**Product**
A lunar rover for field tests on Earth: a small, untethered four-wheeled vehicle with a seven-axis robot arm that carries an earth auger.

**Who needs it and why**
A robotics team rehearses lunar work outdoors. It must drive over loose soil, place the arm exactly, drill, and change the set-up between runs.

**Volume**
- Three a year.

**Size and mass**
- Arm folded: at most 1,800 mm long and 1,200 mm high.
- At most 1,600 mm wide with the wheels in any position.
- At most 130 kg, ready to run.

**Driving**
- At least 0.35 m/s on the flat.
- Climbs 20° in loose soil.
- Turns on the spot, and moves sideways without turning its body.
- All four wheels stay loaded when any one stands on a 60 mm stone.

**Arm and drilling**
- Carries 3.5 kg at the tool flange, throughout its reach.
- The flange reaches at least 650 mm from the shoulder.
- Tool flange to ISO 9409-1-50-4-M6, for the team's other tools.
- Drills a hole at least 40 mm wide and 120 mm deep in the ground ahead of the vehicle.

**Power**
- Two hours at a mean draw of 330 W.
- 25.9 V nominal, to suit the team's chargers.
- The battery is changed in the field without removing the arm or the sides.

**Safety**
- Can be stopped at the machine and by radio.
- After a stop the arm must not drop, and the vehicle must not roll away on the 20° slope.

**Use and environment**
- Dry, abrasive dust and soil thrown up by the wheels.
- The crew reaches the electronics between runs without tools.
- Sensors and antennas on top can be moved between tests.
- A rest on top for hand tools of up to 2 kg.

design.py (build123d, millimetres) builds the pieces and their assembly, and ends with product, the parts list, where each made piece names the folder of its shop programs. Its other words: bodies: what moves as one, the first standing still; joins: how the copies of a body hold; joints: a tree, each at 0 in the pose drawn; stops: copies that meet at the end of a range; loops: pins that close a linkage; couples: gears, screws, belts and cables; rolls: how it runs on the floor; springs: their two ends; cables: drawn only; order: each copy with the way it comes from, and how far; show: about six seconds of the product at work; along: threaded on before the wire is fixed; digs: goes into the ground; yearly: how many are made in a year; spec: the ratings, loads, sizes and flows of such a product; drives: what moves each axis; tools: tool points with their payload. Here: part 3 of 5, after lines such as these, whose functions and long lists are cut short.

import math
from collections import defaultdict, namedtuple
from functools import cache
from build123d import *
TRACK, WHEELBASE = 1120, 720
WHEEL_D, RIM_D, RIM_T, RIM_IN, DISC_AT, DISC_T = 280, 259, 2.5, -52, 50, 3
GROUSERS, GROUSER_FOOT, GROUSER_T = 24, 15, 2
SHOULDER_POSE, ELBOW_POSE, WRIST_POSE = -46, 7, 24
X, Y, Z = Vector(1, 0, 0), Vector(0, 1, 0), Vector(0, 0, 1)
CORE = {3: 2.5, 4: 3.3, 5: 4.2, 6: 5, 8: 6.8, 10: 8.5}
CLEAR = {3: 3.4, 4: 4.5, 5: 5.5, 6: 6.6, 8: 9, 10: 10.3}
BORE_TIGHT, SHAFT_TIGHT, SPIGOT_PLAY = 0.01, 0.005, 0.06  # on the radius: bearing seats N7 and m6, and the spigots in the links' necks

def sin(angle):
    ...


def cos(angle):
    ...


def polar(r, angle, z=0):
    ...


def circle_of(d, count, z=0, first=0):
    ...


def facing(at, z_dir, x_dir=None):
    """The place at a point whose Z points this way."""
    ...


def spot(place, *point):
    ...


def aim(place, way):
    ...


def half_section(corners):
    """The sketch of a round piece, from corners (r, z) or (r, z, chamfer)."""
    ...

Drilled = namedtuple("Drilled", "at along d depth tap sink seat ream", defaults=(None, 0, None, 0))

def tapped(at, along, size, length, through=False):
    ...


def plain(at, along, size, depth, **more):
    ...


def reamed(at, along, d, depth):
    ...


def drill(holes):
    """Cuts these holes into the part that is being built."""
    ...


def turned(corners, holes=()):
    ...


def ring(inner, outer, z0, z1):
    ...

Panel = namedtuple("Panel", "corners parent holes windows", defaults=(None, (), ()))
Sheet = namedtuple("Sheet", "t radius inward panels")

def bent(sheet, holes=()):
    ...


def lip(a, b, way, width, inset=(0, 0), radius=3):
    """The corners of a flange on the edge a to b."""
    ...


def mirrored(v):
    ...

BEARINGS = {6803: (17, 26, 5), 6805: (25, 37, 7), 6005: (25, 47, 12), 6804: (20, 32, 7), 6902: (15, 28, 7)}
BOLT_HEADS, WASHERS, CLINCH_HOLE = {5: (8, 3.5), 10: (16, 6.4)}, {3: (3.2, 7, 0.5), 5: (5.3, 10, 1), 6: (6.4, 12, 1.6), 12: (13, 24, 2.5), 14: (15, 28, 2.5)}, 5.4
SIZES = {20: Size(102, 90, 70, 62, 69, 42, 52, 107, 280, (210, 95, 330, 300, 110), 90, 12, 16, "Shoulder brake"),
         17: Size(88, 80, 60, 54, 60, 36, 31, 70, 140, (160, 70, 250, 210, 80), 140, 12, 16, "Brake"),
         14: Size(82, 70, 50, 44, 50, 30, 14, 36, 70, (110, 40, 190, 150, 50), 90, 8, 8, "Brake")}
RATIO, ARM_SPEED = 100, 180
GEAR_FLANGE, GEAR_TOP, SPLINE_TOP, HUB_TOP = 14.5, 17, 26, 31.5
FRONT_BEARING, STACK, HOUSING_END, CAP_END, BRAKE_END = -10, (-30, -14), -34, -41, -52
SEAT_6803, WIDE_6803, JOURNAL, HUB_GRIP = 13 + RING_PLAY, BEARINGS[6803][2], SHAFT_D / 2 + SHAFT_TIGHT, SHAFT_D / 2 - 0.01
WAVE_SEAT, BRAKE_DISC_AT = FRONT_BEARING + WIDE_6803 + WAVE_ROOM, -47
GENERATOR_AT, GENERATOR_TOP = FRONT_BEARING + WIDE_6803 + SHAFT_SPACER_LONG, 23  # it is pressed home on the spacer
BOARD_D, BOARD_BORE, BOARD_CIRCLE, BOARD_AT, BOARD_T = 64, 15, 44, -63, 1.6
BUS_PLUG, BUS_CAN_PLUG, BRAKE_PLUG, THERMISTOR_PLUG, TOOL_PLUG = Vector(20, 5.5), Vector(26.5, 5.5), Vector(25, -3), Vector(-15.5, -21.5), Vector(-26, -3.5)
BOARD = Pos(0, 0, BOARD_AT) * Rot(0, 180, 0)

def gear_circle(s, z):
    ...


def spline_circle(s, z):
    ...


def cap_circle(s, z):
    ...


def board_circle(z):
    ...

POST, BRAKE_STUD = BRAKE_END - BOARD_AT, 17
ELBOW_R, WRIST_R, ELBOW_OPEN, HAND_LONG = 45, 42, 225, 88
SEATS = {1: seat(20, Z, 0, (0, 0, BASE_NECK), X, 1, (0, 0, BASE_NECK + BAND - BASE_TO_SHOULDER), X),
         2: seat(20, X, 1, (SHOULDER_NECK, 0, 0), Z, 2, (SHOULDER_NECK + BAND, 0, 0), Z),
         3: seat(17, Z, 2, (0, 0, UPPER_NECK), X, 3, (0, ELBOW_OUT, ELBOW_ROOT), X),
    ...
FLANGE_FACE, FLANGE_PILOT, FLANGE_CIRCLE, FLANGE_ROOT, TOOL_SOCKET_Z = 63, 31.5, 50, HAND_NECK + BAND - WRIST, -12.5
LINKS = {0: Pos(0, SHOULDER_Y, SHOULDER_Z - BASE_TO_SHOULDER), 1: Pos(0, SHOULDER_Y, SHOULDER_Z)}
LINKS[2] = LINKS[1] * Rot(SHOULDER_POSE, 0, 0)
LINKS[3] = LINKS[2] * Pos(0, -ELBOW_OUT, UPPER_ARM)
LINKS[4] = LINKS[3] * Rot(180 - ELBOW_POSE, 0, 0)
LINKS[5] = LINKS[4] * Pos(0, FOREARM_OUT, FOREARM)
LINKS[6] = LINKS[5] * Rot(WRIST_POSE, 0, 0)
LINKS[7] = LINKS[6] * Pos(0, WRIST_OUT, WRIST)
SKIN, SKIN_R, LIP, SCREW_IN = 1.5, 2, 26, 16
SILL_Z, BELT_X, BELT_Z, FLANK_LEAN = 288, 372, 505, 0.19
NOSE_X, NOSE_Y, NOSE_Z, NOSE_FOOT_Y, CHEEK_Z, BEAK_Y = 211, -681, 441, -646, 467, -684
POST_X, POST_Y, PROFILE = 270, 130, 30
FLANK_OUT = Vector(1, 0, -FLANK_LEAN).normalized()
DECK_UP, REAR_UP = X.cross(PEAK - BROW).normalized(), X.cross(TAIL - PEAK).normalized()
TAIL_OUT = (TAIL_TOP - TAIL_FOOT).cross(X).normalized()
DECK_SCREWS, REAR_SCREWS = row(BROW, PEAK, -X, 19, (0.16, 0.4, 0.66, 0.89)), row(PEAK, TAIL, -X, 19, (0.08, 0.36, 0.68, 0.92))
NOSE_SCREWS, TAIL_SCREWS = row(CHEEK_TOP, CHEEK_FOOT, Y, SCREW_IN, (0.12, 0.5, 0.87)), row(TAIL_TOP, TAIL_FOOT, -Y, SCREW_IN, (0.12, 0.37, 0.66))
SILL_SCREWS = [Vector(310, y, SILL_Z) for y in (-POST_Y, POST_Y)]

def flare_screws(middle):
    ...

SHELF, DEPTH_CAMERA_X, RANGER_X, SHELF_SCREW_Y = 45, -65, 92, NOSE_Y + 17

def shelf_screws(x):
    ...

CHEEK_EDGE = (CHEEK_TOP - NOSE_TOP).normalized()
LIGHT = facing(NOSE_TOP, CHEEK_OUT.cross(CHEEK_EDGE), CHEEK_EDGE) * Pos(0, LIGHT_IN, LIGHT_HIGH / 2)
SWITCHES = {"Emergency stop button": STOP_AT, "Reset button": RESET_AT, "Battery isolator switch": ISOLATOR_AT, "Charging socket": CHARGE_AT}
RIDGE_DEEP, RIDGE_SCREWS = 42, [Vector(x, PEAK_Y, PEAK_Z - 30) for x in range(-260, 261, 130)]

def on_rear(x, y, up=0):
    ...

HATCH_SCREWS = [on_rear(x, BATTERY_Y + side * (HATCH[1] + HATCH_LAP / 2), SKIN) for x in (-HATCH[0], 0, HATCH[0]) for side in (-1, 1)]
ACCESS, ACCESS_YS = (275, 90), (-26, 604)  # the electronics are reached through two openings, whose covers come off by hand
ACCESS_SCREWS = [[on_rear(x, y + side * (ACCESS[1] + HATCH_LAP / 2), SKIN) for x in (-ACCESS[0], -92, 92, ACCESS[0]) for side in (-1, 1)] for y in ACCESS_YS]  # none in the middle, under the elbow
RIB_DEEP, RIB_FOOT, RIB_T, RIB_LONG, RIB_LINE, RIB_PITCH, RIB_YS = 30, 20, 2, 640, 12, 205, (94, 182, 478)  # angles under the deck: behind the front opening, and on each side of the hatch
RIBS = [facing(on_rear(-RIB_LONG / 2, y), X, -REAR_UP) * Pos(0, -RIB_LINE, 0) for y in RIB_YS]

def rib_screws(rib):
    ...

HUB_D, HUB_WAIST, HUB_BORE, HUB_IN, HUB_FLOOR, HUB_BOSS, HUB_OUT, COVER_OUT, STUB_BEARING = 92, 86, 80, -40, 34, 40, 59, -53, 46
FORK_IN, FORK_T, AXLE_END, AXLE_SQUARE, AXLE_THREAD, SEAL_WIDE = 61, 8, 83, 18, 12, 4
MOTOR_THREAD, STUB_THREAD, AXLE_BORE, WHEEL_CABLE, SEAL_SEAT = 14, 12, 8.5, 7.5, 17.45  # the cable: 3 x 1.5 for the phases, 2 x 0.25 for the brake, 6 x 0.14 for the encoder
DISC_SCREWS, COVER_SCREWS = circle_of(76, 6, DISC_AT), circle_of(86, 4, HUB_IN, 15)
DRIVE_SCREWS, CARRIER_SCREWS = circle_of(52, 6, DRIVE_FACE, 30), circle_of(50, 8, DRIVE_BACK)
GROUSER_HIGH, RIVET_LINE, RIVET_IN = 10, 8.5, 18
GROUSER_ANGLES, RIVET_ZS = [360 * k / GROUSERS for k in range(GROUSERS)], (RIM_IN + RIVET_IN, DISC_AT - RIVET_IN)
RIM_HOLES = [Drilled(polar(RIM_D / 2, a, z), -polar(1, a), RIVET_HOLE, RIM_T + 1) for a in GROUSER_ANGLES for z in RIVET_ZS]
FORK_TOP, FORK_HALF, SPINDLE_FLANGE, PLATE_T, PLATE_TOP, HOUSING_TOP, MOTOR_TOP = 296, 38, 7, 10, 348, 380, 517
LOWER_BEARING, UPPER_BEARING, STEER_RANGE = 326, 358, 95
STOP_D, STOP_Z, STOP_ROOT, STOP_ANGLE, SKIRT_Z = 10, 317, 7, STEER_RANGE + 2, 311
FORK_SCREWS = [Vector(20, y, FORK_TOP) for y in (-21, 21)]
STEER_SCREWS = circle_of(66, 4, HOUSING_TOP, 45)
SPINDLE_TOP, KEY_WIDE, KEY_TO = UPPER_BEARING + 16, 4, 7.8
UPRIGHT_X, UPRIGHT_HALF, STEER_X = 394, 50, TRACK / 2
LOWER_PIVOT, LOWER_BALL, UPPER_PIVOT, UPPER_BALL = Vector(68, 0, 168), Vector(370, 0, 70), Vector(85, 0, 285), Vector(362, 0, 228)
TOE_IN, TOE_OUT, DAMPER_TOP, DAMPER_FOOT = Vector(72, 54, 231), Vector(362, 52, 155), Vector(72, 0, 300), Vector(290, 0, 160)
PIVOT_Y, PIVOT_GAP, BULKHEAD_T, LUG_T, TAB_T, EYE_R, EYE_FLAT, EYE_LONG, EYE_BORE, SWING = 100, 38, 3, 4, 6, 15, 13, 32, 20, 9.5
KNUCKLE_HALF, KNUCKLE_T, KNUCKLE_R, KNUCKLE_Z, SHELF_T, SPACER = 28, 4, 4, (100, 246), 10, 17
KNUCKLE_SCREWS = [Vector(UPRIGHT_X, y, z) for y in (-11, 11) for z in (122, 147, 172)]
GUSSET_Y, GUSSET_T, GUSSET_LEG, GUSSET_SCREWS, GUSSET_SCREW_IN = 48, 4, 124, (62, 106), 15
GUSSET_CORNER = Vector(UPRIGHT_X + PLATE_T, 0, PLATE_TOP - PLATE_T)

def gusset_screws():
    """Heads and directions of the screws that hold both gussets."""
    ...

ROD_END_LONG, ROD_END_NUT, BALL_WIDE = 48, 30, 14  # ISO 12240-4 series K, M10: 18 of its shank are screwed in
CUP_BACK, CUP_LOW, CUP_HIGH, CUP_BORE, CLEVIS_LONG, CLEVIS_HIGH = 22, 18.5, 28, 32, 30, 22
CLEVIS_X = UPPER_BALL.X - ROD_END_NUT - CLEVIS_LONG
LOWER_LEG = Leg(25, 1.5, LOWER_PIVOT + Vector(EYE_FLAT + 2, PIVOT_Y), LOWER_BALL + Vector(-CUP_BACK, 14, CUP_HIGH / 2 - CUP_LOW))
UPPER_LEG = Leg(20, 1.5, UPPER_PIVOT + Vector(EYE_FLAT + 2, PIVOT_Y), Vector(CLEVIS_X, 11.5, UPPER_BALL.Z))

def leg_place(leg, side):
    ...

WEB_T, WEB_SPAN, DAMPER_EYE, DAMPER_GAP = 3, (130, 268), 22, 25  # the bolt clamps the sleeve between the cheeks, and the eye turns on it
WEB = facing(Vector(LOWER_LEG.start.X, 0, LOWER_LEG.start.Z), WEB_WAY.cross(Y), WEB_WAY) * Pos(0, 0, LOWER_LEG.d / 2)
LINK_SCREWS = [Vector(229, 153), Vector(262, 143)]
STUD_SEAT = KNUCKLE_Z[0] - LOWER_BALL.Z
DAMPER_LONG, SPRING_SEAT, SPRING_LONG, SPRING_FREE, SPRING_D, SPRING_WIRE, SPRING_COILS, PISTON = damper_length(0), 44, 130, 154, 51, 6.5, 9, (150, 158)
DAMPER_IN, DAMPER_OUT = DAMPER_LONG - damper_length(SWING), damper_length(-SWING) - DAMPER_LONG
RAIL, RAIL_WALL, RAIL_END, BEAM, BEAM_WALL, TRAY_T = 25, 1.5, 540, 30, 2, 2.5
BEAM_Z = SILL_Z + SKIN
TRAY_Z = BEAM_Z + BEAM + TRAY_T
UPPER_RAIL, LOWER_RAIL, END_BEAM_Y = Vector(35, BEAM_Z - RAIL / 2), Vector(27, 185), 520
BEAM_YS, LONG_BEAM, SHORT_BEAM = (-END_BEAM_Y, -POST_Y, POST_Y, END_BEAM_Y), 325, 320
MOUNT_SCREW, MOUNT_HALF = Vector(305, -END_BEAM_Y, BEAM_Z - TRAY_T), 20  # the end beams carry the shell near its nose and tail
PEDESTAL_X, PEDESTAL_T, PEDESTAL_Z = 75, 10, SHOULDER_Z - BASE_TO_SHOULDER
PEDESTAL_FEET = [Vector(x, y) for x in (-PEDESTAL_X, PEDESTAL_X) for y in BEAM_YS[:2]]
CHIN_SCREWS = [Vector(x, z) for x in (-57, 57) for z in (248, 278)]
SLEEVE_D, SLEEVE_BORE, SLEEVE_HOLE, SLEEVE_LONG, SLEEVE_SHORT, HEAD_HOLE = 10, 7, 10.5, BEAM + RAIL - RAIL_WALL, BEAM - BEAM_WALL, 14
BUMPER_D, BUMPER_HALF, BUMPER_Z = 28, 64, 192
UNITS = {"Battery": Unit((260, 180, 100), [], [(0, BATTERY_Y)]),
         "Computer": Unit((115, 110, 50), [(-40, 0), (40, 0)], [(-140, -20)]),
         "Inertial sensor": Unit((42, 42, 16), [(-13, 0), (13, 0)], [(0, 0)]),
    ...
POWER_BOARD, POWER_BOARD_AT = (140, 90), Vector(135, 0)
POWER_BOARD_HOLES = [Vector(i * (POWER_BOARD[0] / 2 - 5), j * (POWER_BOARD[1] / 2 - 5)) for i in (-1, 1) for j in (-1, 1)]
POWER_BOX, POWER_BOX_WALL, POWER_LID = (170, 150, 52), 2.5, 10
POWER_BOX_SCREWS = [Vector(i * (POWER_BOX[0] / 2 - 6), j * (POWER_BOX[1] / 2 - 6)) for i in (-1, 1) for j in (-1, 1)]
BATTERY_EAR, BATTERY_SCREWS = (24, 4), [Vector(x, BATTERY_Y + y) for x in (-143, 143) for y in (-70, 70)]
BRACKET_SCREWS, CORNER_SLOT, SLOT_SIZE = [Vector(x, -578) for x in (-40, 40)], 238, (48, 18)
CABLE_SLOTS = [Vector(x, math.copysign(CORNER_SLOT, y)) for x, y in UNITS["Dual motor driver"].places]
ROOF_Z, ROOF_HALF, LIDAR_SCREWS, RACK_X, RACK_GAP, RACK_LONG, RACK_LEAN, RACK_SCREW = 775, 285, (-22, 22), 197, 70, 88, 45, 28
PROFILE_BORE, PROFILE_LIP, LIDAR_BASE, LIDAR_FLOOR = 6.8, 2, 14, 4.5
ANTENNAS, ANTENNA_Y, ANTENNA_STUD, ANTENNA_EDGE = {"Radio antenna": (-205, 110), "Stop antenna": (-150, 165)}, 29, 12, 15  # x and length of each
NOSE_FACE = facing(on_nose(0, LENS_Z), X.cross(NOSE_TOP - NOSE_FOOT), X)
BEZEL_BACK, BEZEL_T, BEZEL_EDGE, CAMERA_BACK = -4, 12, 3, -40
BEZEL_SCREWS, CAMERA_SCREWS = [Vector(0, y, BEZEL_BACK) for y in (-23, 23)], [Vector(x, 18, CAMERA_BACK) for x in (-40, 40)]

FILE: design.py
def camera_bracket_sheet():
    back, up = spot(NOSE_FACE, 0, 0, CAMERA_BACK), aim(NOSE_FACE, Y)
    heel = back + up * ((TRAY_Z - back.Z) / up.Z)
    a, b = heel - X * 55, heel + X * 55
    return Sheet(TRAY_T, 3, Z, [Panel(lip(a, b, Y, 48), holes=[(p + Z * TRAY_Z, CLEAR[4]) for p in BRACKET_SCREWS]), Panel(lip(a, b, up, 44), 0, [(spot(NOSE_FACE, p), CLEAR[4]) for p in CAMERA_SCREWS])])


def make_camera_bracket():
    return bent(camera_bracket_sheet())


SENSOR_HOLES = [tapped((x, 0, 0), Z, 3, 6) for x in (-22.5, 22.5)]


def make_slit_sensor(wide, high, radius):
    with BuildPart() as sensor:
        with BuildSketch(Plane.XZ):
            with Locations((0, high / 2)):
                RectangleRounded(wide, high, radius)
        extrude(amount=12.5, both=True)
        with BuildSketch(Plane.XZ.offset(12.5)):
            with Locations((0, high / 2)):
                RectangleRounded(wide - 6, high - 6, max(radius - 3, 1))
        extrude(amount=-1, mode=Mode.SUBTRACT)
        drill(SENSOR_HOLES)
    return sensor.part


# ---------------------------------------------------------------- auger tool, along Z from the arm's flange
ADAPTER_T, HOLDER_END, COLLAR_END, MOTOR_FACE, NOSE_END, CHUCK_AT, CHUCK_END, AUGER_TIP = 14, 100, 112, 160, 215, 270, 318, 503
TIE_SCREWS, TOOL_MOTOR_SCREWS, SET_SCREW_Z = circle_of(74, 4, COLLAR_END, 45), circle_of(44, 4, MOTOR_FACE, 45), 178
TIE_SLEEVE, TIE_HOLE, NOSE_SEAT, MOTOR_SLEEVE = (6, 8, ADAPTER_T, COLLAR_END), 8.4, NOSE_END - BEARINGS[6804][2], (3.2, 5, 0, 6)
HOLDER_HALF, HOLDER_BORE, HOLDER_FLANGE, EAR_R, EAR_T = 44, 28, 28, 58, 6
EAR_SCREWS = circle_of(103, 4, ADAPTER_T - EAR_T, 45)
CABLE_ENTRY, SOCKET_THREAD, SOCKET_LONG, PLUG_LONG = Vector(0, -HOLDER_HALF, 26), 16, 14, 38
MOTOR_BACK, MOTOR_R, BAFFLE_Z, VENT_Z = 34, 22, 64, 84  # the motor's fan draws air through the driver's box and blows it out between the holder's bands
BOX_OUT, BOX_FLOOR, BOX_SIZE, BOX_Z, LID_T, DRIVER_SIZE, DRIVER_Z = 85, 40, (62, 66), 53, 3, (40, 44, 18), 60
BOX_FACE = Plane((BOX_OUT, 0, BOX_Z), x_dir=Y, z_dir=X)
DRIVER_SCREW, DRIVER_BOSS = Vector(BOX_FLOOR + DRIVER_SIZE[2] / 2, BOX_SIZE[0] / 2, DRIVER_Z), (BOX_SIZE[0] - DRIVER_SIZE[0]) / 2
DRIVER_HOLES = [tapped((DRIVER_SIZE[0] / 2, 0, DRIVER_SIZE[2] / 2), -X, 3, 7)]
LID_SCREWS = [Vector(i * (BOX_SIZE[0] / 2 - 6), j * (BOX_SIZE[1] / 2 - 6)) for i in (-1, 1) for j in (-1, 1)]
TOOL_ADAPTER = [(12, -4), (FLANGE_PILOT / 2 - 0.02, -4, 0.5), (FLANGE_PILOT / 2 - 0.02, 0), (WRIST_R, 0, 0.5), (WRIST_R, ADAPTER_T - EAR_T), (EAR_R, ADAPTER_T - EAR_T, 0.5), (EAR_R, ADAPTER_T, 0.5), (12, ADAPTER_T)]
TOOL_ADAPTER_HOLES = [*(plain(p, -Z, 6, ADAPTER_T + 1, seat=(11, 6.5)) for p in circle_of(FLANGE_CIRCLE, 4, ADAPTER_T, 45)), *(tapped((p.X, p.Y, ADAPTER_T), -Z, 5, ADAPTER_T, True) for p in TIE_SCREWS),
                      reamed((0, FLANGE_CIRCLE / 2, ADAPTER_T), -Z, 6.05, ADAPTER_T), *(plain(p + Z * EAR_T, -Z, 4, EAR_T + 0.2) for p in EAR_SCREWS)]
SOCKET_FACE, SOCKET_FLANGE, SOCKET_SCREWS = facing(CABLE_ENTRY, -Y, X), (38, 22, 3), [X * -14.5, X * 14.5]


def make_tool_adapter():
    with BuildPart() as adapter:
        add(turned(TOOL_ADAPTER, TOOL_ADAPTER_HOLES))
        Box(2 * HOLDER_HALF, 2 * HOLDER_HALF, 4 * ADAPTER_T, mode=Mode.INTERSECT)
    return adapter.part


def make_tool_holder():
    with BuildPart() as holder:
        for z0, z1, wide, radius in ((ADAPTER_T, HOLDER_END, 78, 28), (ADAPTER_T, HOLDER_FLANGE, 2 * HOLDER_HALF, 10), (72, 80, 86, 30), (88, HOLDER_END, 86, 26)):
            with BuildSketch(Plane.XY.offset(z0)):
                RectangleRounded(wide, wide, radius)
            extrude(amount=z1 - z0)
        with BuildSketch(Plane.XZ.offset(-47)):
            with Locations((0, 50)):
                RectangleRounded(34, 30, 5)
        extrude(amount=14)
        with BuildSketch(Plane(SOCKET_FACE)):
            SlotOverall(*SOCKET_FLANGE[:2])
        extrude(amount=-10)
        with BuildSketch(BOX_FACE):
            RectangleRounded(*BOX_SIZE, 7)
        extrude(amount=26 - BOX_OUT)
        with BuildSketch(BOX_FACE):
            RectangleRounded(BOX_SIZE[0] - 6, BOX_SIZE[1] - 6, 4)
            with Locations(*LID_SCREWS):
                Circle(4.5, mode=Mode.SUBTRACT)
        extrude(amount=BOX_FLOOR - BOX_OUT, mode=Mode.SUBTRACT)
        with BuildSketch(Plane(DRIVER_SCREW, z_dir=-Y)):
            Circle(4.5)
        extrude(amount=DRIVER_BOSS)
        Hole(HOLDER_BORE)
        revolve(half_section(ring(2 * MOTOR_R + 1.5, 2 * HOLDER_BORE + 2, BAFFLE_Z, BAFFLE_Z + 3)), Axis.Z)
        with BuildSketch(Plane.YZ):  # the window for the leads and the air
            with Locations((0, CABLE_ENTRY.Z + 3)):
                RectangleRounded(36, 11, 2)
        extrude(amount=BOX_FLOOR + 1, mode=Mode.SUBTRACT)
        with BuildSketch(Plane.XY.offset(BOX_Z - BOX_SIZE[1] / 2)):  # the inlet faces the arm, away from the spoil
            with Locations((66, 0)), GridLocations(0, 5, 1, 7):
                SlotOverall(24, 2.5)
        extrude(amount=4, mode=Mode.SUBTRACT)
        for way in (Y, -X, -Y):  # the outlets
            with BuildSketch(Plane(Z * VENT_Z, x_dir=Z.cross(way), z_dir=way)):
                with GridLocations(14, 0, 2, 1):
                    SlotOverall(11, 6)
                with Locations((0, -8)), GridLocations(12, 0, 4, 1):
                    Circle(1.5)
            extrude(amount=HOLDER_HALF, mode=Mode.SUBTRACT)
        drill([*(Drilled(p, -Z, TIE_HOLE, COLLAR_END) for p in TIE_SCREWS), *(Drilled(BOX_FACE.from_local_coords(p), -X, 2.4, 9) for p in LID_SCREWS),
               Drilled(CABLE_ENTRY, Y, SOCKET_THREAD + 0.4, 24), *(Drilled(CABLE_ENTRY + p, Y, 2.4, 9) for p in SOCKET_SCREWS), plain(DRIVER_SCREW, -Y, 3, DRIVER_BOSS + 1),
               *(plain(p, Z, 4, HOLDER_FLANGE - p.Z + 0.5) for p in EAR_SCREWS), *(Drilled(Vector(x, 47, 52), -Y, 8, 4) for x in (-8, 8)), *(Drilled(Vector(x, HOLDER_HALF, 21), -Y, 4, 4) for x in (-12, 12))])
    return holder.part


def make_drill_socket():
    r = SOCKET_THREAD / 2
    with BuildPart() as socket:
        revolve(half_section([(0, -SOCKET_LONG), (r, -SOCKET_LONG, 0.8), (r, 12, 0.5), (0, 12)]), Axis.Z)
        with BuildSketch():
            SlotOverall(*SOCKET_FLANGE[:2])
            with Locations(*SOCKET_SCREWS):
                Circle(1.6, mode=Mode.SUBTRACT)
        extrude(amount=SOCKET_FLANGE[2])
    return socket.part


def make_drill_plug():
    """Its ring screws onto the socket, and its back clamps the cable."""
    r = SOCKET_THREAD / 2
    return turned([(0, 12), (r, 12), (r, 4), (10.5, 4, 0.5), (10.5, 17, 0.5), (8.5, 17), (8.5, 30), (6, PLUG_LONG), (0, PLUG_LONG)])


def make_tool_box_lid():
    with BuildPart() as lid:
        with BuildSketch():
            RectangleRounded(*BOX_SIZE, 7)
            with Locations(*LID_SCREWS):
                Circle(1.7, mode=Mode.SUBTRACT)
        extrude(amount=LID_T)
        fillet(lid.faces().sort_by(Axis.Z)[-1].outer_wire().edges(), 1.5)
    return lid.part


def make_drill_housing():
    with BuildPart() as housing:
        with BuildSketch(Plane.XY.offset(HOLDER_END)):
            RectangleRounded(88, 88, 24)
        extrude(amount=COLLAR_END - HOLDER_END)
        revolve(half_section([(0, COLLAR_END), (39, COLLAR_END), (35.5, 152), (33, 156), (32, 184), (30.5, 185), (28, 205), (21, NOSE_END), (0, NOSE_END)]), Axis.Z)
        revolve(half_section([(0, HOLDER_END), (27, HOLDER_END), (27, MOTOR_FACE), (14.1, MOTOR_FACE), (14.1, NOSE_SEAT), (16.2, NOSE_SEAT), (16.2, NOSE_END), (0, NOSE_END)]), Axis.Z, mode=Mode.SUBTRACT)
        drill([*(Drilled(p + Z * 80, -Z, TIE_HOLE, 94, seat=(11, 80)) for p in TIE_SCREWS), *(Drilled(Vector(p.X, p.Y, NOSE_END), -Z, MOTOR_SLEEVE[1] + 0.3, 56, seat=(7.6, NOSE_END - MOTOR_FACE - MOTOR_SLEEVE[3])) for p in TOOL_MOTOR_SCREWS),
               *(Drilled(way * 34 + Z * SET_SCREW_Z, -way, 6, 22) for way in (X, Y))])
    return housing.part


TOOL_MOTOR_HOLES = [tapped(p, -Z, 3, 7) for p in TOOL_MOTOR_SCREWS]


def make_tool_motor():
    z = MOTOR_FACE
    with BuildPart() as motor:
        add(turned([(0, MOTOR_BACK), (MOTOR_R, MOTOR_BACK, 2), (MOTOR_R, 104), (26, 104), (26, z, 0.5), (13.9, z), (13.9, z + 3), (6.03, z + 3), (6.03, z - 9.9), (9.05, z - 9.9), (9.05, z - 15.1), (0, z - 15.1)], TOOL_MOTOR_HOLES))
        drill([*(Drilled(p, Z, 8, VENT_Z - MOTOR_BACK + 5) for p in circle_of(28, 8, MOTOR_BACK, 22.5)[1:-1]), *(Drilled(p + Z * VENT_Z, -p.normalized(), 7.5, 8) for p in circle_of(2 * MOTOR_R, 8, 0, 22.5)[1:-1])])
    return motor.part


def make_tool_motor_shaft():
    z = MOTOR_FACE
    with BuildPart() as shaft:
        add(turned([(0, z - 15), (9, z - 15), (9, z - 10), (5.99, z - 10), (5.99, z + 24, 0.4), (0, z + 24)]))
        with Locations((5.6, 0, z + 17)):
            Box(4, KEY_WIDE - 0.03, 12)
    return shaft.part


SPINDLE_BACK, KEY_SLOT_END, KEY_SLOT_FLOOR, CHUCK_PITCH = MOTOR_FACE + 10, MOTOR_FACE + 24, 5.5, 1.25
SPINDLE_END, CHUCK_FLOOR, BIT_AT, CHUCK_SCREW_LONG = CHUCK_AT + 15, (CHUCK_AT + 17, CHUCK_AT + 20), CHUCK_AT + 24, 12
SPANNER, SPANNER_Z, SPANNER_WIDE, CHUCK_HEXAGON, CHUCK_FLUTES = 12, CHUCK_AT - 7, 10, 21, 20
DRILL_SPINDLE = [(0, SPINDLE_BACK + 18), (6, SPINDLE_BACK + 18), (6, SPINDLE_BACK, 0.3), (10 + SHAFT_TIGHT, SPINDLE_BACK, 0.5), (10 + SHAFT_TIGHT, NOSE_END), (11.5, NOSE_END), (11.5, NOSE_END + 2), (10, NOSE_END + 4), (10, 226), (7, 254),
                 (7, CHUCK_AT), (6, CHUCK_AT), (6, SPINDLE_END, 1), (0, SPINDLE_END)]
DRILL_SPINDLE_HOLES = [Drilled(Vector(0, 10, SET_SCREW_Z), -Y, CORE[4], 8, tap=(4, 6))]
CHUCK_SCREW_HOLE = tapped(Z * SPINDLE_END, -Z, 5, 9)  # left-hand
THREAD_RELIEF = (CHUCK_AT, CHUCK_AT + 3, 10.2)


def make_drill_spindle():
    """The motor's key lies in its slot; the set screw holds it along the shaft. A spanner on its flats holds it while the chuck is seated with 20 N m."""
    with BuildPart() as spindle:
        add(turned(DRILL_SPINDLE, [*DRILL_SPINDLE_HOLES, CHUCK_SCREW_HOLE]))
        with Locations(Z * SPANNER_Z), PolarLocations(SPANNER, 2):
            Box(SPANNER, SPANNER, SPANNER_WIDE, mode=Mode.SUBTRACT)
        revolve(half_section(ring(THREAD_RELIEF[2], 13, *THREAD_RELIEF[:2])), Axis.Z, mode=Mode.SUBTRACT)
        with BuildSketch(Plane.YZ.offset(KEY_SLOT_FLOOR)):
            SlotCenterPoint((0, SPINDLE_BACK), (0, KEY_SLOT_END), KEY_WIDE)
        extrude(amount=6, mode=Mode.SUBTRACT)
    return spindle.part


def make_set_screw():
    with BuildPart() as screw:
        revolve(half_section([(0, -5), (2, -5, 0.5), (2, 0), (0, 0)]), Axis.Z)
        with BuildSketch():
            RegularPolygon(1.15, 6)
        extrude(amount=-2, mode=Mode.SUBTRACT)
    return screw.part


def make_chuck():
    z, end, grip = CHUCK_AT, CHUCK_END, 3.98
    with BuildPart() as chuck:
        revolve(half_section([(CLEAR[5] / 2, CHUCK_FLOOR[0]), (6, CHUCK_FLOOR[0]), (6, z + 5), (18, z + 5, 2), (18, z + 24), (17, z + 24), (17, z + 26), (18, z + 26), (18, z + 35), (10, end - 4), (7, end - 4), (6, end),
                              (grip, end), (grip, CHUCK_FLOOR[1]), (CLEAR[5] / 2, CHUCK_FLOOR[1])]), Axis.Z)
        with BuildSketch(Plane.XY.offset(z)):
            RegularPolygon(CHUCK_HEXAGON / 2, 6, major_radius=False)
            Circle(6, mode=Mode.SUBTRACT)
        extrude(amount=5)
        with BuildSketch(Plane.XY.offset(z)):
            with PolarLocations(18.3, CHUCK_FLUTES):
                Circle(1.1)
        extrude(amount=25, mode=Mode.SUBTRACT)
        with BuildSketch(Plane.XY.offset(end)):
            with PolarLocations(4.5, 3):
                Rectangle(6, 2)
        extrude(amount=-22, mode=Mode.SUBTRACT)
    return chuck.part


def make_chuck_screw():
    """It goes in through the open jaws. Its thread is left-hand, so a chuck that starts to unscrew draws it tighter."""
    head = BIT_AT - CHUCK_FLOOR[1]
    with BuildPart() as screw:
        revolve(half_section([(0, -CHUCK_SCREW_LONG), (2.5, -CHUCK_SCREW_LONG, 0.5), (2.5, 0), (3.9, 0), (3.9, head, 0.4), (0, head)]), Axis.Z)
        with BuildSketch(Plane.XY.offset(head)):
            RegularPolygon(2, 6, major_radius=False)
        extrude(amount=-2.5, mode=Mode.SUBTRACT)
    return screw.part


AUGER_D, AUGER_PITCH, AUGER_FLIGHT = 50, 42, 360


def make_auger():
    with BuildPart() as auger:
        revolve(half_section([(0, BIT_AT), (4, BIT_AT, 0.5), (4, AUGER_TIP - 10), (0, AUGER_TIP)]), Axis.Z)
        blade = Face(Wire.make_polygon([polar(r, a, AUGER_FLIGHT) for r, a in ((3, 0), (AUGER_D / 2, 0), (AUGER_D / 2, 14), (3, 14))]))
        add(Solid.extrude_linear_with_rotation(blade, (0, 0, AUGER_FLIGHT), (0, 0, 3 * AUGER_PITCH), 3 * 360))
    return auger.part


def make_tapping_screw():
    return turned([(0, -9.5), (0.3, -9.5), (1.45, -7.2), (1.45, 0), (2.75, 0), (2.75, 2.4, 0.9), (0, 2.4)])


def make_tool_socket():
    return turned([(0, -8), (4, -8), (4, 0), (6.5, 0), (6.5, 3), (4, 3), (4, 4), (5.5, 4), (5.5, 11, 0.8), (0, 11)])


# ---------------------------------------------------------------- where each copy goes, what holds it, and when it is fitted
# Screws that go into tapped metal are set with medium thread lock, but not the thumb screws.
places, bodies = defaultdict(list), defaultdict(list, chassis=[])
joins, joints, loops, couples, drives, springs, stops, wheels, order = ([] for _ in range(9))


def put(piece, place, body="chassis"):
    places[piece].append(place)
    bodies[body].append(name := f"{piece}-{len(places[piece])}")
    return name


def join(how, piece, *others):
    joins.extend([piece, other, how] for other in others)


def step(copies, way=None, travel=40):
    return {"put": [copies] if isinstance(copies, str) else list(copies), **({"from": list(way), "travel": travel} if way else {})}


def group(name, *steps):
    """What is built aside first."""
    return {"group": name, "steps": [s for entry in steps for s in (entry if isinstance(entry, list) else [entry])]}


def fitted(name, way, travel, *steps):
    return [group(name, *steps), step("@" + name, way, travel)]


def fasten(piece, frame, spots, body="chassis", travel=30, how=None):
    """Screws or nuts at (point, the way they go in); one step for each way."""
    steps = defaultdict(list)
    for point, way in spots:
        back = -aim(frame, way)
        steps[tuple(round(c, 5) for c in back)].append(name := put(piece, frame * facing(point, -way), body))
        if how:
            join(how[0], how[1], name)
    return [step(names, back, travel) for back, names in steps.items()]


def down(points, way):
    return [(p, way) for p in points]


def bolt(piece, frame, point, way, grip, body="chassis"):
    return fasten(piece, frame, [(point, way)], body, int(piece.split("x")[-1]) + 1) + fasten("Lock nut M10", frame, [(point + way * grip, -way)], body, 18)


def bearing(number, place, inner_body, outer_body):
    return put(f"Bearing {number} inner ring", place, inner_body), put(f"Bearing {number} outer ring", place, outer_body)


def hinge(name, on, moves, at, axis, span=None, kind="hinge"):
    joints.append({"name": name, "type": kind, "on": on, "moves": moves, "at": list(at), "axis": list(axis), **({"range": span} if span else {})})


def drive(joint, by, rated, peak, speed, brake):
    drives.append({"joint": joint, "by": by, "rated": rated, "peak": peak, "speed": speed, "brake": brake})


HERE = Location()
ALONG_Y = Rot(90, 0, 0)  # a sketch's x and y become x and z; it is extruded toward -y

def build_chassis():
    """Welded on a jig, with spacers as long as the pivot sleeves bolted between each pair of bulkheads."""
    upper = [put("Upper rail", Pos(side * UPPER_RAIL.X, 0, UPPER_RAIL.Y) * ALONG_Y) for side in (-1, 1)]
    lower = [put("Lower rail", Pos(side * LOWER_RAIL.X, 0, LOWER_RAIL.Y) * ALONG_Y) for side in (-1, 1)]
    steps, chins = [step(upper + lower)], []
    lugs = [*((i * PIVOT_Y + j * (PIVOT_GAP + BULKHEAD_T) / 2, "Bulkhead", BULKHEAD_T) for i in (-1, 1) for j in (-1, 1)), *((j * (DAMPER_GAP + LUG_T) / 2, "Damper plate", LUG_T) for j in (-1, 1))]
    for end in (HERE, Rot(0, 0, 180)):
        outward = aim(end, -Y)
        for y, piece, thick in sorted(lugs, reverse=True):
            lug = put(piece, end * Pos(0, y - WHEELBASE / 2 + thick / 2, 0) * ALONG_Y)
            join("weld", lug, *upper, *lower * (piece == "Bulkhead"))
            steps.append(step(lug, outward, RAIL_END - WHEELBASE / 2 + y + 10))
        cap = put("End plate", end * Pos(0, -RAIL_END, 0) * ALONG_Y)
        bumper = put("Bumper tube", end * Pos(0, -RAIL_END - LUG_T - BUMPER_D / 2, BUMPER_Z) * Rot(0, 90, 0))
        join("weld", cap, *upper, *lower, bumper)
        steps += [step(cap, outward), step(bumper, outward)]
        for way in (X, -X):
            plug = put("Tube plug", facing(places["Bumper tube"][-1].position + way * BUMPER_HALF, way))
            join("press", bumper, plug)
            chins.append(step(plug, way, 20))
        face = end * Pos(0, -RAIL_END - LUG_T, 0) * ALONG_Y
        chins += [step(put("Chin plate", face), outward), *fasten("Button screw M4x8", face, down([p + Z * TRAY_T for p in CHIN_SCREWS], -Z))]
    return steps + chins


def build_wheel(name, frame, fork, wheel):
    out = aim(frame, Z)
    rim, disc = put("Rim", frame, wheel), put("Wheel disc", frame * Pos(0, 0, DISC_AT), wheel)
    grousers = [put("Grouser", frame * Rot(0, 0, a) * Pos(RIM_D / 2, -RIVET_LINE, RIM_IN), wheel) for a in GROUSER_ANGLES]
    rivets = fasten("Rivet", frame, [(h.at - h.along * GROUSER_T, h.along) for h in RIM_HOLES], wheel, 12)
    join("weld", rim, disc)
    hub, cover, axle, stub = put("Wheel hub", frame, wheel), put("Hub cover", frame, wheel), put("Motor axle", frame, fork), put("Stub axle", frame, fork)
    motor, output = put("Hub drive", frame, fork), put("Hub drive output", frame, wheel)
    inner, outer = bearing(6805, frame * Pos(0, 0, HUB_IN - 7), fork, wheel), bearing(6902, frame * Pos(0, 0, STUB_BEARING), fork, wheel)
    seal = put("Hub seal", frame * Pos(0, 0, COVER_OUT + SEAL_WIDE) * Rot(180, 0, 0), wheel)
    outer_seal = put("Hub seal", frame * Pos(0, 0, HUB_OUT) * Rot(180, 0, 0), wheel)  # its lip faces the soil, well inside the floating stub's land
    join("press", cover, inner[1], seal)
    join("press", hub, outer[1], outer_seal)
    hinge(wheel, fork, wheel, frame.position, X)
    drive(wheel, [motor, output], 36, 70, 180, True)
    wheels.append([wheel, disc])
    return [step([motor, output]), step(axle, -out), *fasten("Cap screw M4x12", frame, down([p - Z * 5 for p in CARRIER_SCREWS], Z), fork), step(hub, out, 90),
            *fasten("Cap screw M5x16", frame, down([Vector(p.X, p.Y, DISC_AT - 6.5) for p in DRIVE_SCREWS], -Z), wheel),
            *fitted(name + " hub cover", -out, 50, step(cover), step(inner, out, 15), step(seal, -out, 10)), *fasten("Cap screw M3x12", frame, down([p - Z * 6 for p in COVER_SCREWS], Z), wheel),
            step(outer, out, 18), step(outer_seal, out, 10), step(stub, out, 18), *fitted(name + " tread", out, 140, step(rim), step(grousers, out, 110), rivets, step(disc, out)),
            *fasten("Button screw M4x10", frame, down([p + Z * DISC_T for p in DISC_SCREWS], -Z), wheel)]


def build_steering(name, frame, upright):
    """frame: on the steering axis, at the ground."""
    fork, wheel = name + " fork", name + " wheel"
    steps = build_wheel(name, frame * Pos(0, 0, WHEEL_D / 2) * Rot(0, 90, 0), fork, wheel)
    for leg, washer, nut in ((frame, "Axle washer", "Axle nut M12"), (frame * Rot(0, 0, 180), "Washer M14", "Jam nut M14x1.5")):
        face = Vector(FORK_IN + FORK_T, 0, WHEEL_D / 2)
        seat = face + X * WASHERS[MOTOR_THREAD][2]
        steps += [step(put("Fork leg", leg, fork), aim(leg, X), 25), *fasten(washer, leg, [(face, -X)], fork), *fasten(nut, leg, [(seat, -X)], fork)]
    steps += fasten("Cable boot", leg, [(seat + X, -X)], fork, how=("press", steps[-1]["put"][0]))
    spindle, pin = put("Steering spindle", frame, fork), put("Steering stop pin", frame * Pos(STOP_ROOT, 0, STOP_Z) * Rot(0, 90, 0), fork)
    steps += [step(spindle, Z), *fasten("Bolt M5x16", frame, down([Vector(side * p.X, p.Y, FORK_TOP + SPINDLE_FLANGE) for p in FORK_SCREWS for side in (-1, 1)], -Z), fork), step(pin, aim(frame, X), 20)]
    housing, clip = put("Steering housing", frame, upright), put("Circlip", frame, fork)
    low, high = (bearing(6005, frame * Pos(0, 0, z), fork, upright) for z in (LOWER_BEARING, UPPER_BEARING))
    motor, shaft, foil = put("Steering motor", frame, upright), put("Steering motor shaft", frame, fork), put("Foil wrap", frame, upright)
    join("press", housing, low[1], high[1])
    join("press", spindle, pin)
    join("snap", spindle, clip)
    join("glue", motor, foil)  # wrapped by hand and held with aluminium tape
    hinge(name + " steering", upright, fork, spot(frame, 0, 0, PLATE_TOP), Z, [-STEER_RANGE, STEER_RANGE])  # the controller's range; the pin meets the housing 2 degrees further
    drive(name + " steering", [motor, shaft], 24, 40, 60, False)
    return [*fitted(name + " steering head", Z, 30, step(housing), step(low, -Z, 15), step(high, Z, 25)), *fitted(name + " wheel unit", -Z, 70, steps), step(clip, Z, 12), step([motor, shaft], Z, 40),
            *fasten("Cap screw M5x50", frame, down([p + Z * 8 for p in STEER_SCREWS], -Z), upright, 60), step(foil, Z, 150)]


def build_wishbone(frame, body, leg, pivot, tip):
    """Its weldment, and then its bushes."""
    welds, bushes = [step(tip)], []
    tubes = [put("Lower wishbone tube" if leg is LOWER_LEG else "Upper wishbone tube", frame * leg_place(leg, side), body) for side in (-1, 1)]
    welds.append(step(tubes, aim(frame, -X)))
    for side, tube in zip((-1, 1), tubes):
        middle = frame * Pos(pivot + Y * side * PIVOT_Y) * ALONG_Y
        eye, sleeve = put("Wishbone eye", middle * Pos(0, 0, -EYE_LONG / 2), body), put("Pivot sleeve", middle)
        halves = {put("Pivot bush", place, body): aim(place, Z) for place in (middle, middle * Rot(0, 180, 0))}
        join("weld", tube, tip, eye)
        join("press", eye, *halves)
        welds.append(step(eye, aim(frame, -X)))
        bushes += [*(step(bush, way, 20) for bush, way in halves.items()), step(sleeve, aim(frame, Y * side), 45)]
    return tubes, welds, bushes


def rod_end(frame, at, outward, body, ball_body):
    place = frame * facing(at, Y - outward * outward.Y, outward)
    return [put("Rod end", place, body), put("Rod end ball", frame * facing(at, Y), ball_body)], place * Pos(-ROD_END_NUT, 0, 0) * Rot(0, 90, 0)


def build_corner(name, frame, toe_side):
    lower, upper, upright, toe, rod, tube = (f"{name} {part}" for part in ("lower wishbone", "upper wishbone", "upright", "toe link", "damper rod", "damper body"))
    out, along = aim(frame, X), aim(frame, Y)
    at = lambda p: spot(frame, p)
    toe_in, toe_out = (Vector(p.X, p.Y * toe_side, p.Z) for p in (TOE_IN, TOE_OUT))
    hinge(name + " suspension", "chassis", lower, at(LOWER_PIVOT), -along, [-SWING, SWING])
    joints[-1]["holds_by"] = "load"  # nothing sets it: the coil spring carries the weight, and the ground moves it
    hinge(name + " ball joint", lower, upright, at(LOWER_BALL), Z, [-14, 14], "ball")
    # The upper pivot and the damper's pivot don't turn all round: the linkage limits them to 10 and 7 degrees each way
    hinge(name + " upper pivot", "chassis", upper, at(UPPER_PIVOT), -along)
    hinge(name + " toe pivot", "chassis", toe, at(toe_in), at(toe_out) - at(toe_in), [-14, 14], "ball")
    hinge(name + " damper pivot", "chassis", rod, at(DAMPER_TOP), -along)
    stroke = (at(DAMPER_FOOT) - at(DAMPER_TOP)).normalized()
    hinge(name + " damper", rod, tube, at(DAMPER_TOP), stroke, [-DAMPER_IN, DAMPER_OUT], "slide")
    loops.extend([{"between": [upper, upright], "at": list(at(UPPER_BALL)), "axis": list(along), "type": "ball"}, {"between": [toe, upright], "at": list(at(toe_out)), "axis": list(along), "type": "ball"},
                  {"between": [tube, lower], "at": list(at(DAMPER_FOOT)), "axis": list(along)}])

    # Upright, with its gussets and knuckle
    plate_, knuckle = put("Upright", frame, upright), put("Knuckle", frame, upright)
    shelf = put("Knuckle shelf", frame * Pos(LOWER_BALL.X, 0, KNUCKLE_Z[0]), upright)
    gussets = [put("Gusset", frame * facing(GUSSET_CORNER + Y * side * GUSSET_Y, Y * -side, way), upright) for side, way in ((1, -Z), (-1, X))]
    join("weld", knuckle, shelf)
    steps = [step(plate_), step(gussets, out - Z), *fasten("Cap screw M5x25", frame, gusset_screws(), upright),
             *fasten("Lock nut M5", frame, [(p + way * (PLATE_T + GUSSET_T), -way) for p, way in gusset_screws()], upright, 12),
             *fitted(name + " knuckle", -out, 30, step(knuckle), step(shelf, -out, 55)), *fasten("Cap screw M5x12", frame, down([p - X * KNUCKLE_T for p in KNUCKLE_SCREWS], X), upright, 70),
             *build_steering(name, frame * Pos(STEER_X, 0, 0), upright)]

    # Lower wishbone, with its ball joint and the damper's mount
    cup, web = put("Ball joint cup", frame * Pos(LOWER_BALL - Z * CUP_LOW), lower), put("Wishbone web", frame * WEB, lower)
    tubes, welds, bushes = build_wishbone(frame, lower, LOWER_LEG, LOWER_PIVOT, cup)
    tabs = [put("Damper tab", frame * Pos(0, y, 0) * ALONG_Y, lower) for y in (TAB_T - DAMPER_GAP / 2, DAMPER_GAP / 2)]
    socket, stud = put("Ball joint", frame * Pos(LOWER_BALL), lower), put("Ball joint stud", frame * Pos(LOWER_BALL), upright)
    join("weld", web, *tubes, *tabs)
    clip = put("Ball joint circlip", frame * Pos(LOWER_BALL), lower)
    join("press", cup, socket)
    join("snap", socket, clip)
    links = [s for side in (-1, 1) for s in (step(put("Damper link", frame * Pos(0, side * (DAMPER_GAP + LUG_T) / 2 + LUG_T / 2, 0) * ALONG_Y, lower), along * side, 10),
                                             *fasten("Cap screw M6x10", frame, [(Vector(p.X, side * (DAMPER_GAP / 2 + LUG_T), p.Y), Y * -side) for p in LINK_SCREWS], lower, 15))]
    steps += fitted(lower, -Z, 40, welds, step(web, Z), step(tabs, Z), bushes, step([socket, stud], -Z, 65), step(clip, Z, 35), links)
    steps += fasten("Lock nut M10", frame, [(LOWER_BALL + Z * (STUD_SEAT + SHELF_T), -Z)], upright, 18)

    # Coil-over damper
    line = frame * facing(DAMPER_TOP, DAMPER_FOOT - DAMPER_TOP, Y.cross(DAMPER_FOOT - DAMPER_TOP))
    halves = [put("Damper rod", line, rod), put("Damper body", line, tube)]
    spring, collar = put("Coil spring", line * Pos(0, 0, SPRING_SEAT), rod), put("Preload ring", line * Pos(0, 0, SPRING_SEAT + SPRING_LONG), tube)
    sleeves = [put("Damper sleeve", frame * facing(p, Y), body) for p, body in ((DAMPER_TOP, "chassis"), (DAMPER_FOOT, lower))]
    springs.append({"copy": spring, "from": [rod, list(spot(line, 0, 0, SPRING_SEAT))], "to": [tube, list(spot(line, 0, 0, SPRING_SEAT + SPRING_LONG))]})
    stops.extend({"joint": name + " suspension", "at": end, "between": halves} for end in (-SWING, SWING))
    steps += [*fitted(name + " damper", -stroke, 60, step(halves), step(spring, stroke, 240), step(collar, stroke, 110), step(sleeves, along, 30)),
              *bolt("Bolt M10x45", frame, DAMPER_FOOT - Y * toe_side * (DAMPER_GAP / 2 + LUG_T), Y * toe_side, DAMPER_GAP + 2 * LUG_T, lower)]

    # Toe link
    way = (toe_out - toe_in).normalized()
    (inner, inner_nut), (outer, outer_nut) = rod_end(frame, toe_in, -way, toe, "chassis"), rod_end(frame, toe_out, way, toe, upright)
    bar, way, sideways = put("Toe rod", frame * facing(toe_in + way * ROD_END_NUT, way), toe), aim(frame, way), Y * toe_side
    ends = [s for k, (unit, nut, w) in enumerate(((inner, inner_nut, -way), (outer, outer_nut, way))) for s in fitted(f"{toe} end {k + 1}", w, 30, step(unit), step(put("Jam nut M10", nut, toe), -w, 30))]
    steps += [step(put("Ball spacer", frame * facing(toe_out - sideways * (SPACER + BALL_WIDE / 2), sideways), upright), aim(frame, sideways), 20), *fitted(toe, aim(frame, sideways), 60, step(bar), ends),
              step(put("Knuckle sleeve", frame * facing(Vector(toe_out.X, KNUCKLE_T - KNUCKLE_HALF, toe_out.Z), Y), upright), -out, 26),
              *bolt("Bolt M10x100", frame, toe_out + sideways * BALL_WIDE / 2, -sideways, BALL_WIDE + SPACER + 2 * KNUCKLE_HALF, upright)]

    # Upper wishbone
    tip = put("Wishbone tip", frame * Pos(CLEVIS_X, 0, UPPER_BALL.Z - CLEVIS_HIGH / 2), upper)
    _, welds, bushes = build_wishbone(frame, upper, UPPER_LEG, UPPER_PIVOT, tip)
    unit, nut = rod_end(frame, UPPER_BALL, X, upper, upright)
    spacers = [put("Ball spacer", frame * facing(UPPER_BALL + Y * side * (SPACER + BALL_WIDE / 2), Y * -side), upright) for side in (-1, 1)]
    steps += [*fitted(upper, Z, 60, welds, bushes, fitted(upper + " end", out, 30, step(unit), step(put("Jam nut M10", nut, upper), -out, 30))), step(spacers, Z, 35),
              *bolt("Bolt M10x70", frame, UPPER_BALL - sideways * KNUCKLE_HALF, sideways, 2 * KNUCKLE_HALF, upright)]

    # The corner slides into the chassis
    pivots = [s for p in (LOWER_PIVOT, UPPER_PIVOT) for side in (-1, 1) for s in bolt("Bolt M10x60", frame, p + Y * side * (PIVOT_Y + PIVOT_GAP / 2 + BULKHEAD_T), Y * -side, PIVOT_GAP + 2 * BULKHEAD_T)]
    steps.append(step(put("Ball spacer", frame * facing(toe_in + sideways * (SPACER + BALL_WIDE / 2), -sideways)), -Z))
    sleeve = put("Pivot sleeve", frame * facing(Vector(toe_in.X, toe_side * PIVOT_Y, toe_in.Z), Y))
    return [step(sleeve, out), *fitted(name + " corner", out, 90, steps), *pivots, *bolt("Bolt M10x90", frame, toe_in - sideways * BALL_WIDE / 2, sideways, BALL_WIDE + SPACER + PIVOT_GAP + 2 * BULKHEAD_T),
            *bolt("Bolt M10x45", frame, DAMPER_TOP - sideways * (DAMPER_GAP / 2 + LUG_T), sideways, DAMPER_GAP + 2 * LUG_T)]


def build_frame():
    """Cross beams, the tray with its electrics, the arm's pedestal and the roof posts."""
    top, under = Pos(0, 0, TRAY_Z), Pos(0, 0, TRAY_Z - TRAY_T)
    steps = [step(put("Tray", under)), *fasten("Clinch nut M4", under, down(BATTERY_SCREWS, Z), travel=8, how=("press", "Tray-1")), step(grommets := [put("Slot grommet", top * Pos(p)) for p in CABLE_SLOTS], Z, 10)]
    join("press", "Tray-1", *grommets)  # squeezed into the slots, where their lips hold them
    for name, unit in UNITS.items():
        steps += [step([put(name, top * Pos(x, y, 0)) for x, y in unit.places], Z), *fasten("Button screw M4x8", under, [(Vector(x + u, y + v), Z) for x, y in unit.places for u, v in unit.feet])]
    steps += fasten("Button screw M4x10", top, down([p + Z * BATTERY_EAR[1] for p in BATTERY_SCREWS], -Z))
    board = top * Pos(POWER_BOARD_AT)
    steps += [step([put("Board post", board * Pos(p)) for p in POWER_BOARD_HOLES], Z), *fasten("Cap screw M3x6", board, down([p - Z * TRAY_T for p in POWER_BOARD_HOLES], Z)),
              step(put("Power board", board * Pos(0, 0, POST)), Z), *fasten("Cap screw M3x6", board, down([p + Z * (POST + BOARD_T) for p in POWER_BOARD_HOLES], -Z)),
              step(put("Power box", board), Z), *fasten("Tapping screw", board, down([p - Z * TRAY_T for p in POWER_BOX_SCREWS], Z)),
              *fasten("Threaded insert M4", board, down([p + Z * POWER_BOX[2] for p in POWER_BOX_SCREWS], -Z), travel=12, how=("press", "Power box-1")),
              step(put("Power box lid", board * Pos(0, 0, POWER_BOX[2])), Z), *fasten("Thumb screw M4x16", board, down([p + Z * (POWER_BOX[2] + POWER_LID) for p in POWER_BOX_SCREWS], -Z))]
    steps += [*fitted("stereo camera", Z, 60, step(put("Stereo camera", NOSE_FACE)), step(put("Camera bezel", NOSE_FACE * Pos(0, 0, BEZEL_BACK)), aim(NOSE_FACE, Z)), fasten("Cap screw M3x12", NOSE_FACE, down([p + Z * (BEZEL_T - 4) for p in BEZEL_SCREWS], -Z)),
                      step(put("Camera bracket", HERE), aim(NOSE_FACE, -Z)), fasten("Button screw M4x8", NOSE_FACE, down([p - Z * TRAY_T for p in CAMERA_SCREWS], Z))),
              *fasten("Button screw M4x12", under, down(BRACKET_SCREWS, Z)), *fasten("Lock nut M4", top, down([p + Z * TRAY_T for p in BRACKET_SCREWS], -Z))]
    beams = [put("Long cross beam" if abs(y) == POST_Y else "Short cross beam", Pos(0, y, BEAM_Z + BEAM / 2) * facing((0, 0, 0), X, Y)) for y in BEAM_YS]
    feet = [*PEDESTAL_FEET, Vector(-POST_X, POST_Y), Vector(POST_X, POST_Y)]
    sleeves = [put("Short crush sleeve", Pos(side * p.X, side * p.Y, BEAM_Z + BEAM_WALL)) for p in (*SILL_SCREWS, MOUNT_SCREW, mirrored(MOUNT_SCREW)) for side in (-1, 1)]
    steps += [step(sleeves, -Z), step(beams, -Z), step([put("Pedestal pillar", top * Pos(p)) for p in feet[:4]] + [put("Roof post", top * Pos(p)) for p in feet[4:]], Z), *fasten("Cap screw M8x25", Pos(0, 0, BEAM_Z + BEAM - BEAM_WALL), down(feet, Z), travel=60)]
    through = [Vector(x, y) for x in (-UPPER_RAIL.X, UPPER_RAIL.X) for y in BEAM_YS]
    pedestal = Pos(0, 0, PEDESTAL_Z)
    return [step([put("Crush sleeve", Pos(p + Z * (BEAM_Z + BEAM - SLEEVE_LONG))) for p in through], Z), *fitted("tray", Z, 80, steps), *fasten("Cap screw M6x70", top, down(through, -Z), travel=80), *fasten("Lock nut M6", Pos(0, 0, BEAM_Z - RAIL), down(through, Z), travel=16),
            step(put("Arm pedestal", pedestal * Pos(0, 0, -PEDESTAL_T)), Z), *fasten("Cap screw M8x25", pedestal, down(PEDESTAL_FEET, -Z))]


def build_shell():
    hands = (lambda v: v, mirrored)
    clinched = lambda piece, spots, deep=SKIN: fasten("Clinch nut M4", HERE, [(p - way * deep, way) for p, way in spots], travel=8, how=("press", piece))
    screwed = lambda spots, screw="Button screw M4x8": fasten(screw, HERE, [(p + way * SKIN, -way) for p, way in spots], travel=15)
    steps, washer = [], Z * WASHERS[6][2]
    for hand, piece, turn in zip(hands, ("Left flank", "Right flank"), (HERE, Rot(0, 0, 180))):
        flank, mounts = put(piece, HERE), [hand(Vector(MOUNT_SCREW.X, y, MOUNT_SCREW.Z)) for y in (-END_BEAM_Y, END_BEAM_Y)]
        parts = [step(flank), *clinched(flank, [(hand(p), up) for screws, up in ((DECK_SCREWS, DECK_UP), (REAR_SCREWS, REAR_UP)) for p in screws])]
        for y, kind, end in ((-WHEELBASE / 2, "Shell bracket", HERE), (WHEELBASE / 2, "Mirrored shell bracket", Rot(0, 0, 180))):
            flare, bracket = put("Wheel arch flare", turn * Pos(0, y, 0)), put(kind, turn * end)
            spots = down(sorted((spot(turn, p) for p in flare_screws(y)), key=lambda p: abs(p.Y)), hand(FLANK_OUT))
            parts += [*fitted(flare, hand(-FLANK_OUT), 60, step(flare), clinched(flare, spots[:2])), *screwed(spots[:2]),
                      *fitted(bracket, hand(-FLANK_OUT), 30, step(bracket), clinched(bracket, spots[2:], SKIN + TRAY_T)), *screwed(spots[2:], "Button screw M4x10")]
        sills, tops = [hand(p) for p in SILL_SCREWS], [p + Z * (TRAY_T + BEAM) for p in mounts]
        steps += [*fitted(flank, hand(X), 80, parts), *fasten("Washer M6", HERE, down(sills + mounts, Z) + down(tops, -Z)), *fasten("Button screw M6x45", Pos(-washer), down(sills + mounts, Z), travel=55),
                  *fasten("Lock nut M6", HERE, down([p + Z * (TRAY_Z - SILL_Z) for p in sills] + [p + washer for p in tops], -Z))]
    nose, tail, rear_deck = put("Nose panel", HERE), put("Tail panel", HERE), put("Rear deck", HERE)
    nose_screws, tail_screws = ([(hand(p), hand(FLANK_OUT)) for hand in hands for p in screws] for screws in (NOSE_SCREWS, TAIL_SCREWS))
    sensors = [put("Depth camera", Pos(DEPTH_CAMERA_X, SHELF_SCREW_Y, NOSE_Z)), put("Range sensor", Pos(RANGER_X, SHELF_SCREW_Y, NOSE_Z + SKIN))]
    lights = [put("Light strip", place) for place in (LIGHT, facing(mirrored(LIGHT.position), mirrored(aim(LIGHT, -Z)), mirrored(CHEEK_EDGE)))]
    join("glue", nose, *lights)
    steps += [*fitted("nose", -Y, 90, step(nose), clinched(nose, nose_screws), step(lights, Z), step(put("Sensor frame", HERE), Z), step(sensors, Z),
                      *(fasten(screw, Pos(0, 0, -SKIN), down(shelf_screws(x), Z)) for screw, x in (("Cap screw M3x6", DEPTH_CAMERA_X), ("Cap screw M3x8", RANGER_X)))), *screwed(nose_screws)]
    switches = [put(piece, facing(p, TAIL_OUT, X)) for piece, p in SWITCHES.items()]
    steps += [*fitted("tail", Y, 90, step(tail), clinched(tail, tail_screws), step(switches, TAIL_OUT, 60), fasten("Switch nut", HERE, down([p - TAIL_OUT * SKIN for p in SWITCHES.values()], TAIL_OUT), travel=60)), *screwed(tail_screws)]
    parts = [step(rear_deck), *clinched(rear_deck, down(sum(ACCESS_SCREWS, HATCH_SCREWS), REAR_UP) + down(RIDGE_SCREWS, -Y))]
    for place in RIBS:
        rib, spots = put("Deck rib", place), down(rib_screws(place), REAR_UP)
        parts += [*fitted(rib, -REAR_UP, 40, step(rib), clinched(rib, spots, RIB_T)), *screwed(spots)]
    return steps + [*fitted("rear deck", Z, 160, parts), *screwed([(hand(p), REAR_UP) for hand in hands for p in REAR_SCREWS]),
                    step(put("Battery hatch", HERE), REAR_UP), *screwed(down(HATCH_SCREWS, REAR_UP)),
                    *(s for y, spots in zip(ACCESS_YS, ACCESS_SCREWS) for s in (step(put("Deck cover", Pos(on_rear(0, y) - on_rear(0, ACCESS_YS[0]))), REAR_UP), *screwed(down(spots, REAR_UP), "Thumb screw M4x8"))),
                    step(put("Deck frame", HERE), Z, 60), *screwed([(hand(p), DECK_UP) for hand in hands for p in DECK_SCREWS] + down(RIDGE_SCREWS, -Y))]


def build_roof():
    top, rack = Pos(0, POST_Y, ROOF_Z), Pos(RACK_X, POST_Y, ROOF_Z)
    lean = Vector(0, sin(RACK_LEAN), cos(RACK_LEAN))
    posts = [put("Rack post", rack * facing(X * side * (RACK_GAP + PROFILE) / 2, lean, lean.cross(X))) for side in (-1, 1)]
    ears = [(lean * RACK_SCREW + X * side * RACK_GAP / 2, X * side) for side in (-1, 1)]
    steps = [step(put("Rack bracket", rack)), step(posts, lean), step([put("Slot nut", rack * facing(p, -way, lean)) for p, way in ears], lean, RACK_LONG), *fasten("Button screw M6x10", rack, [(p - way * TRAY_T, way) for p, way in ears], travel=12)]
    masts = [x for x, _ in ANTENNAS.values()]
    antennas = [step(put("Antenna bracket", top)), step([put(name, top * Pos(x, ANTENNA_Y, TRAY_T)) for name, x in zip(ANTENNAS, masts)], Z), *fasten("Jam nut M10", top, [(Vector(x, ANTENNA_Y), Z) for x in masts])]
    nuts = [step(put("Slot nut", top * Pos(x, 0, 0)), X, ROOF_HALF + 10 - x) for x in (*masts, *LIDAR_SCREWS, RACK_X - 10, RACK_X + 10)]
    return [*fasten("Button screw M8x16", top, [(Vector(x, 0, PROFILE_LIP - PROFILE), -Z) for x in (-POST_X, POST_X)]),
            *fitted("roof rail", X, 2 * ROOF_HALF, step(put("Roof rail", top * facing(Z * -PROFILE / 2, X, Y))), nuts, fitted("rack", Z, 30, steps), fasten("Button screw M6x10", rack, [(Vector(x, 0, TRAY_T), -Z) for x in (-10, 10)]),
                    step(put("Lidar base", top), Z), fasten("Button screw M6x12", top, [(Vector(x, 0, LIDAR_FLOOR), -Z) for x in LIDAR_SCREWS]),
                    step(put("Lidar", top * Pos(0, 0, LIDAR_BASE)), Z), fasten("Button screw M6x20", top, [(Y * y, Z) for y in LIDAR_SCREWS]),
                    fitted("antennas", Z, 30, antennas), fasten("Button screw M6x10", top, [(Vector(x, 0, TRAY_T), -Z) for x in masts]))]


LINK_NAMES = ["chassis", "shoulder", "upper arm", "elbow", "forearm", "wrist", "hand", "tool"]
LINK_PIECES = [None, "Shoulder link", "Upper arm link", "Elbow link", "Forearm link", "Wrist link", "Hand link", "Tool flange"]
# The controller's limits, from the pose as drawn. Folded, the arm meets the shell, the lidar or itself before these ends, so each pose is checked too
ARM_RANGES = {1: (-360, 360), 2: (-118 - SHOULDER_POSE, 120 - SHOULDER_POSE), 3: (-360, 360), 4: (-11 - ELBOW_POSE, ELBOW_OPEN - ELBOW_POSE), 5: (-360, 360), 6: (-97 - WRIST_POSE, 180 - WRIST_POSE), 7: (-360, 360)}


def joint_frame(number):
    return LINKS[SEATS[number].motor_link] * SEATS[number].motor_place


def output_frame(number):
    return LINKS[SEATS[number].output_link] * SEATS[number].output_place


def build_cartridge(number):
    """Whatever is pressed onto the shaft is pressed against the shaft's other end, so that no force passes the balls."""
    j, frame, output = SEATS[number], joint_frame(number), output_frame(number)
    s, name, up = SIZES[j.size], f"arm {number}", aim(frame, Z)
    fixed, moving, rotor = LINK_NAMES[j.motor_link], LINK_NAMES[j.output_link], f"arm {number} rotor"
    housing, stator, cap, flexspline = (put(f"{piece} {j.size}", frame, fixed) for piece in ("Motor housing", "Stator", "Motor cap", "Flexspline"))
    magnets, generator = (put(f"{piece} {j.size}", frame, rotor) for piece in ("Rotor", "Wave generator"))
    spline, hub = (put(f"{piece} {j.size}", output, moving) for piece in ("Circular spline", "Output hub"))
    shaft, disc, motor_ring = (put(piece, frame, rotor) for piece in ("Rotor shaft", s.brake + " disc", "Motor encoder ring"))
    spacer = put("Shaft spacer", frame * Pos(0, 0, FRONT_BEARING + WIDE_6803), rotor)
    tube, output_ring = (put(piece, output, moving) for piece in ("Cable tube", "Output encoder ring"))
    front, rear = (bearing(6803, frame * Pos(0, 0, z), rotor, fixed) for z in (FRONT_BEARING, CAP_END))
    seal, tube_seal = put("Shaft seal", frame * facing(Vector(), -Z), fixed), put("Tube seal", frame * facing(Z * GENERATOR_TOP, -Z), rotor)
    washer, brake = put("Wave washer", frame * facing(Z * WAVE_SEAT, -Z), fixed), put(s.brake, frame, fixed)
    board, bush = put("Joint driver board", frame * BOARD, fixed), put("Tube bush", frame, fixed)
    plugs = [put("Bus plug", frame * BOARD * Pos(side * BUS_PLUG.X, BUS_PLUG.Y, BOARD_T), fixed) for side in (-1, 1)]
    join("press", housing, seal)
    join("press", shaft, front[0], rear[0], generator, disc)
    join("press", generator, tube_seal)
    join("press", board, bush)
    join("solder", board, *plugs)
    join("glue", shaft, magnets, motor_ring, spacer)
    for a, b in ((housing, stator), (hub, tube), (tube, output_ring)):
        join("glue", a, b)
    axis = {2: X, 4: -X, 6: X}.get(number, up)
    hinge(name, LINK_NAMES[number - 1], LINK_NAMES[number], frame.position, axis, ARM_RANGES[number])
    hinge(rotor, fixed, rotor, frame.position, up)
    couples.append({"follows": rotor, "drive": name, "ratio": RATIO + 1, "between": [generator, spline if j.output_link == number else flexspline], "unit": True})
    drive(name, [stator, magnets], s.rated, s.peak, ARM_SPEED, True)
    return [step(housing), step(seal, up, 10), step(stator, -up, 35), step(washer, -up, 40), *fitted(rotor, -up, 70, step(shaft), step(magnets, -up, 50), step(front, up, 40)),
            step(cap, -up, 35), *fasten("Cap screw M3x12", frame, down(cap_circle(s, CAP_END), Z), fixed),
            step(rear, -up, 30), step([brake, disc], -up, 25), step([put("Brake post", frame * facing(p, -Z), fixed) for p in board_circle(BRAKE_END)], -up, 25), step(motor_ring, -up, 15),
            step(spacer, up, 30), step([flexspline, spline, generator], up, 35), *fasten("Cap screw M3x20", frame, down(gear_circle(s, GEAR_FLANGE), -Z), fixed), step(tube_seal, up, 10),
            *fitted(name + " hub", up, 100, step(hub), step(tube, -up, 15)), *fasten("Cap screw M3x12", output, down(spline_circle(s, HUB_TOP), -Z), moving), step(output_ring, -up, 12),
            *fitted(name + " board", -up, 15, step(board), step(plugs, -up, 10), step(bush, up, 10)), *fasten("Cap screw M3x6", frame, down(board_circle(BOARD_AT - BOARD_T), Z), fixed)]
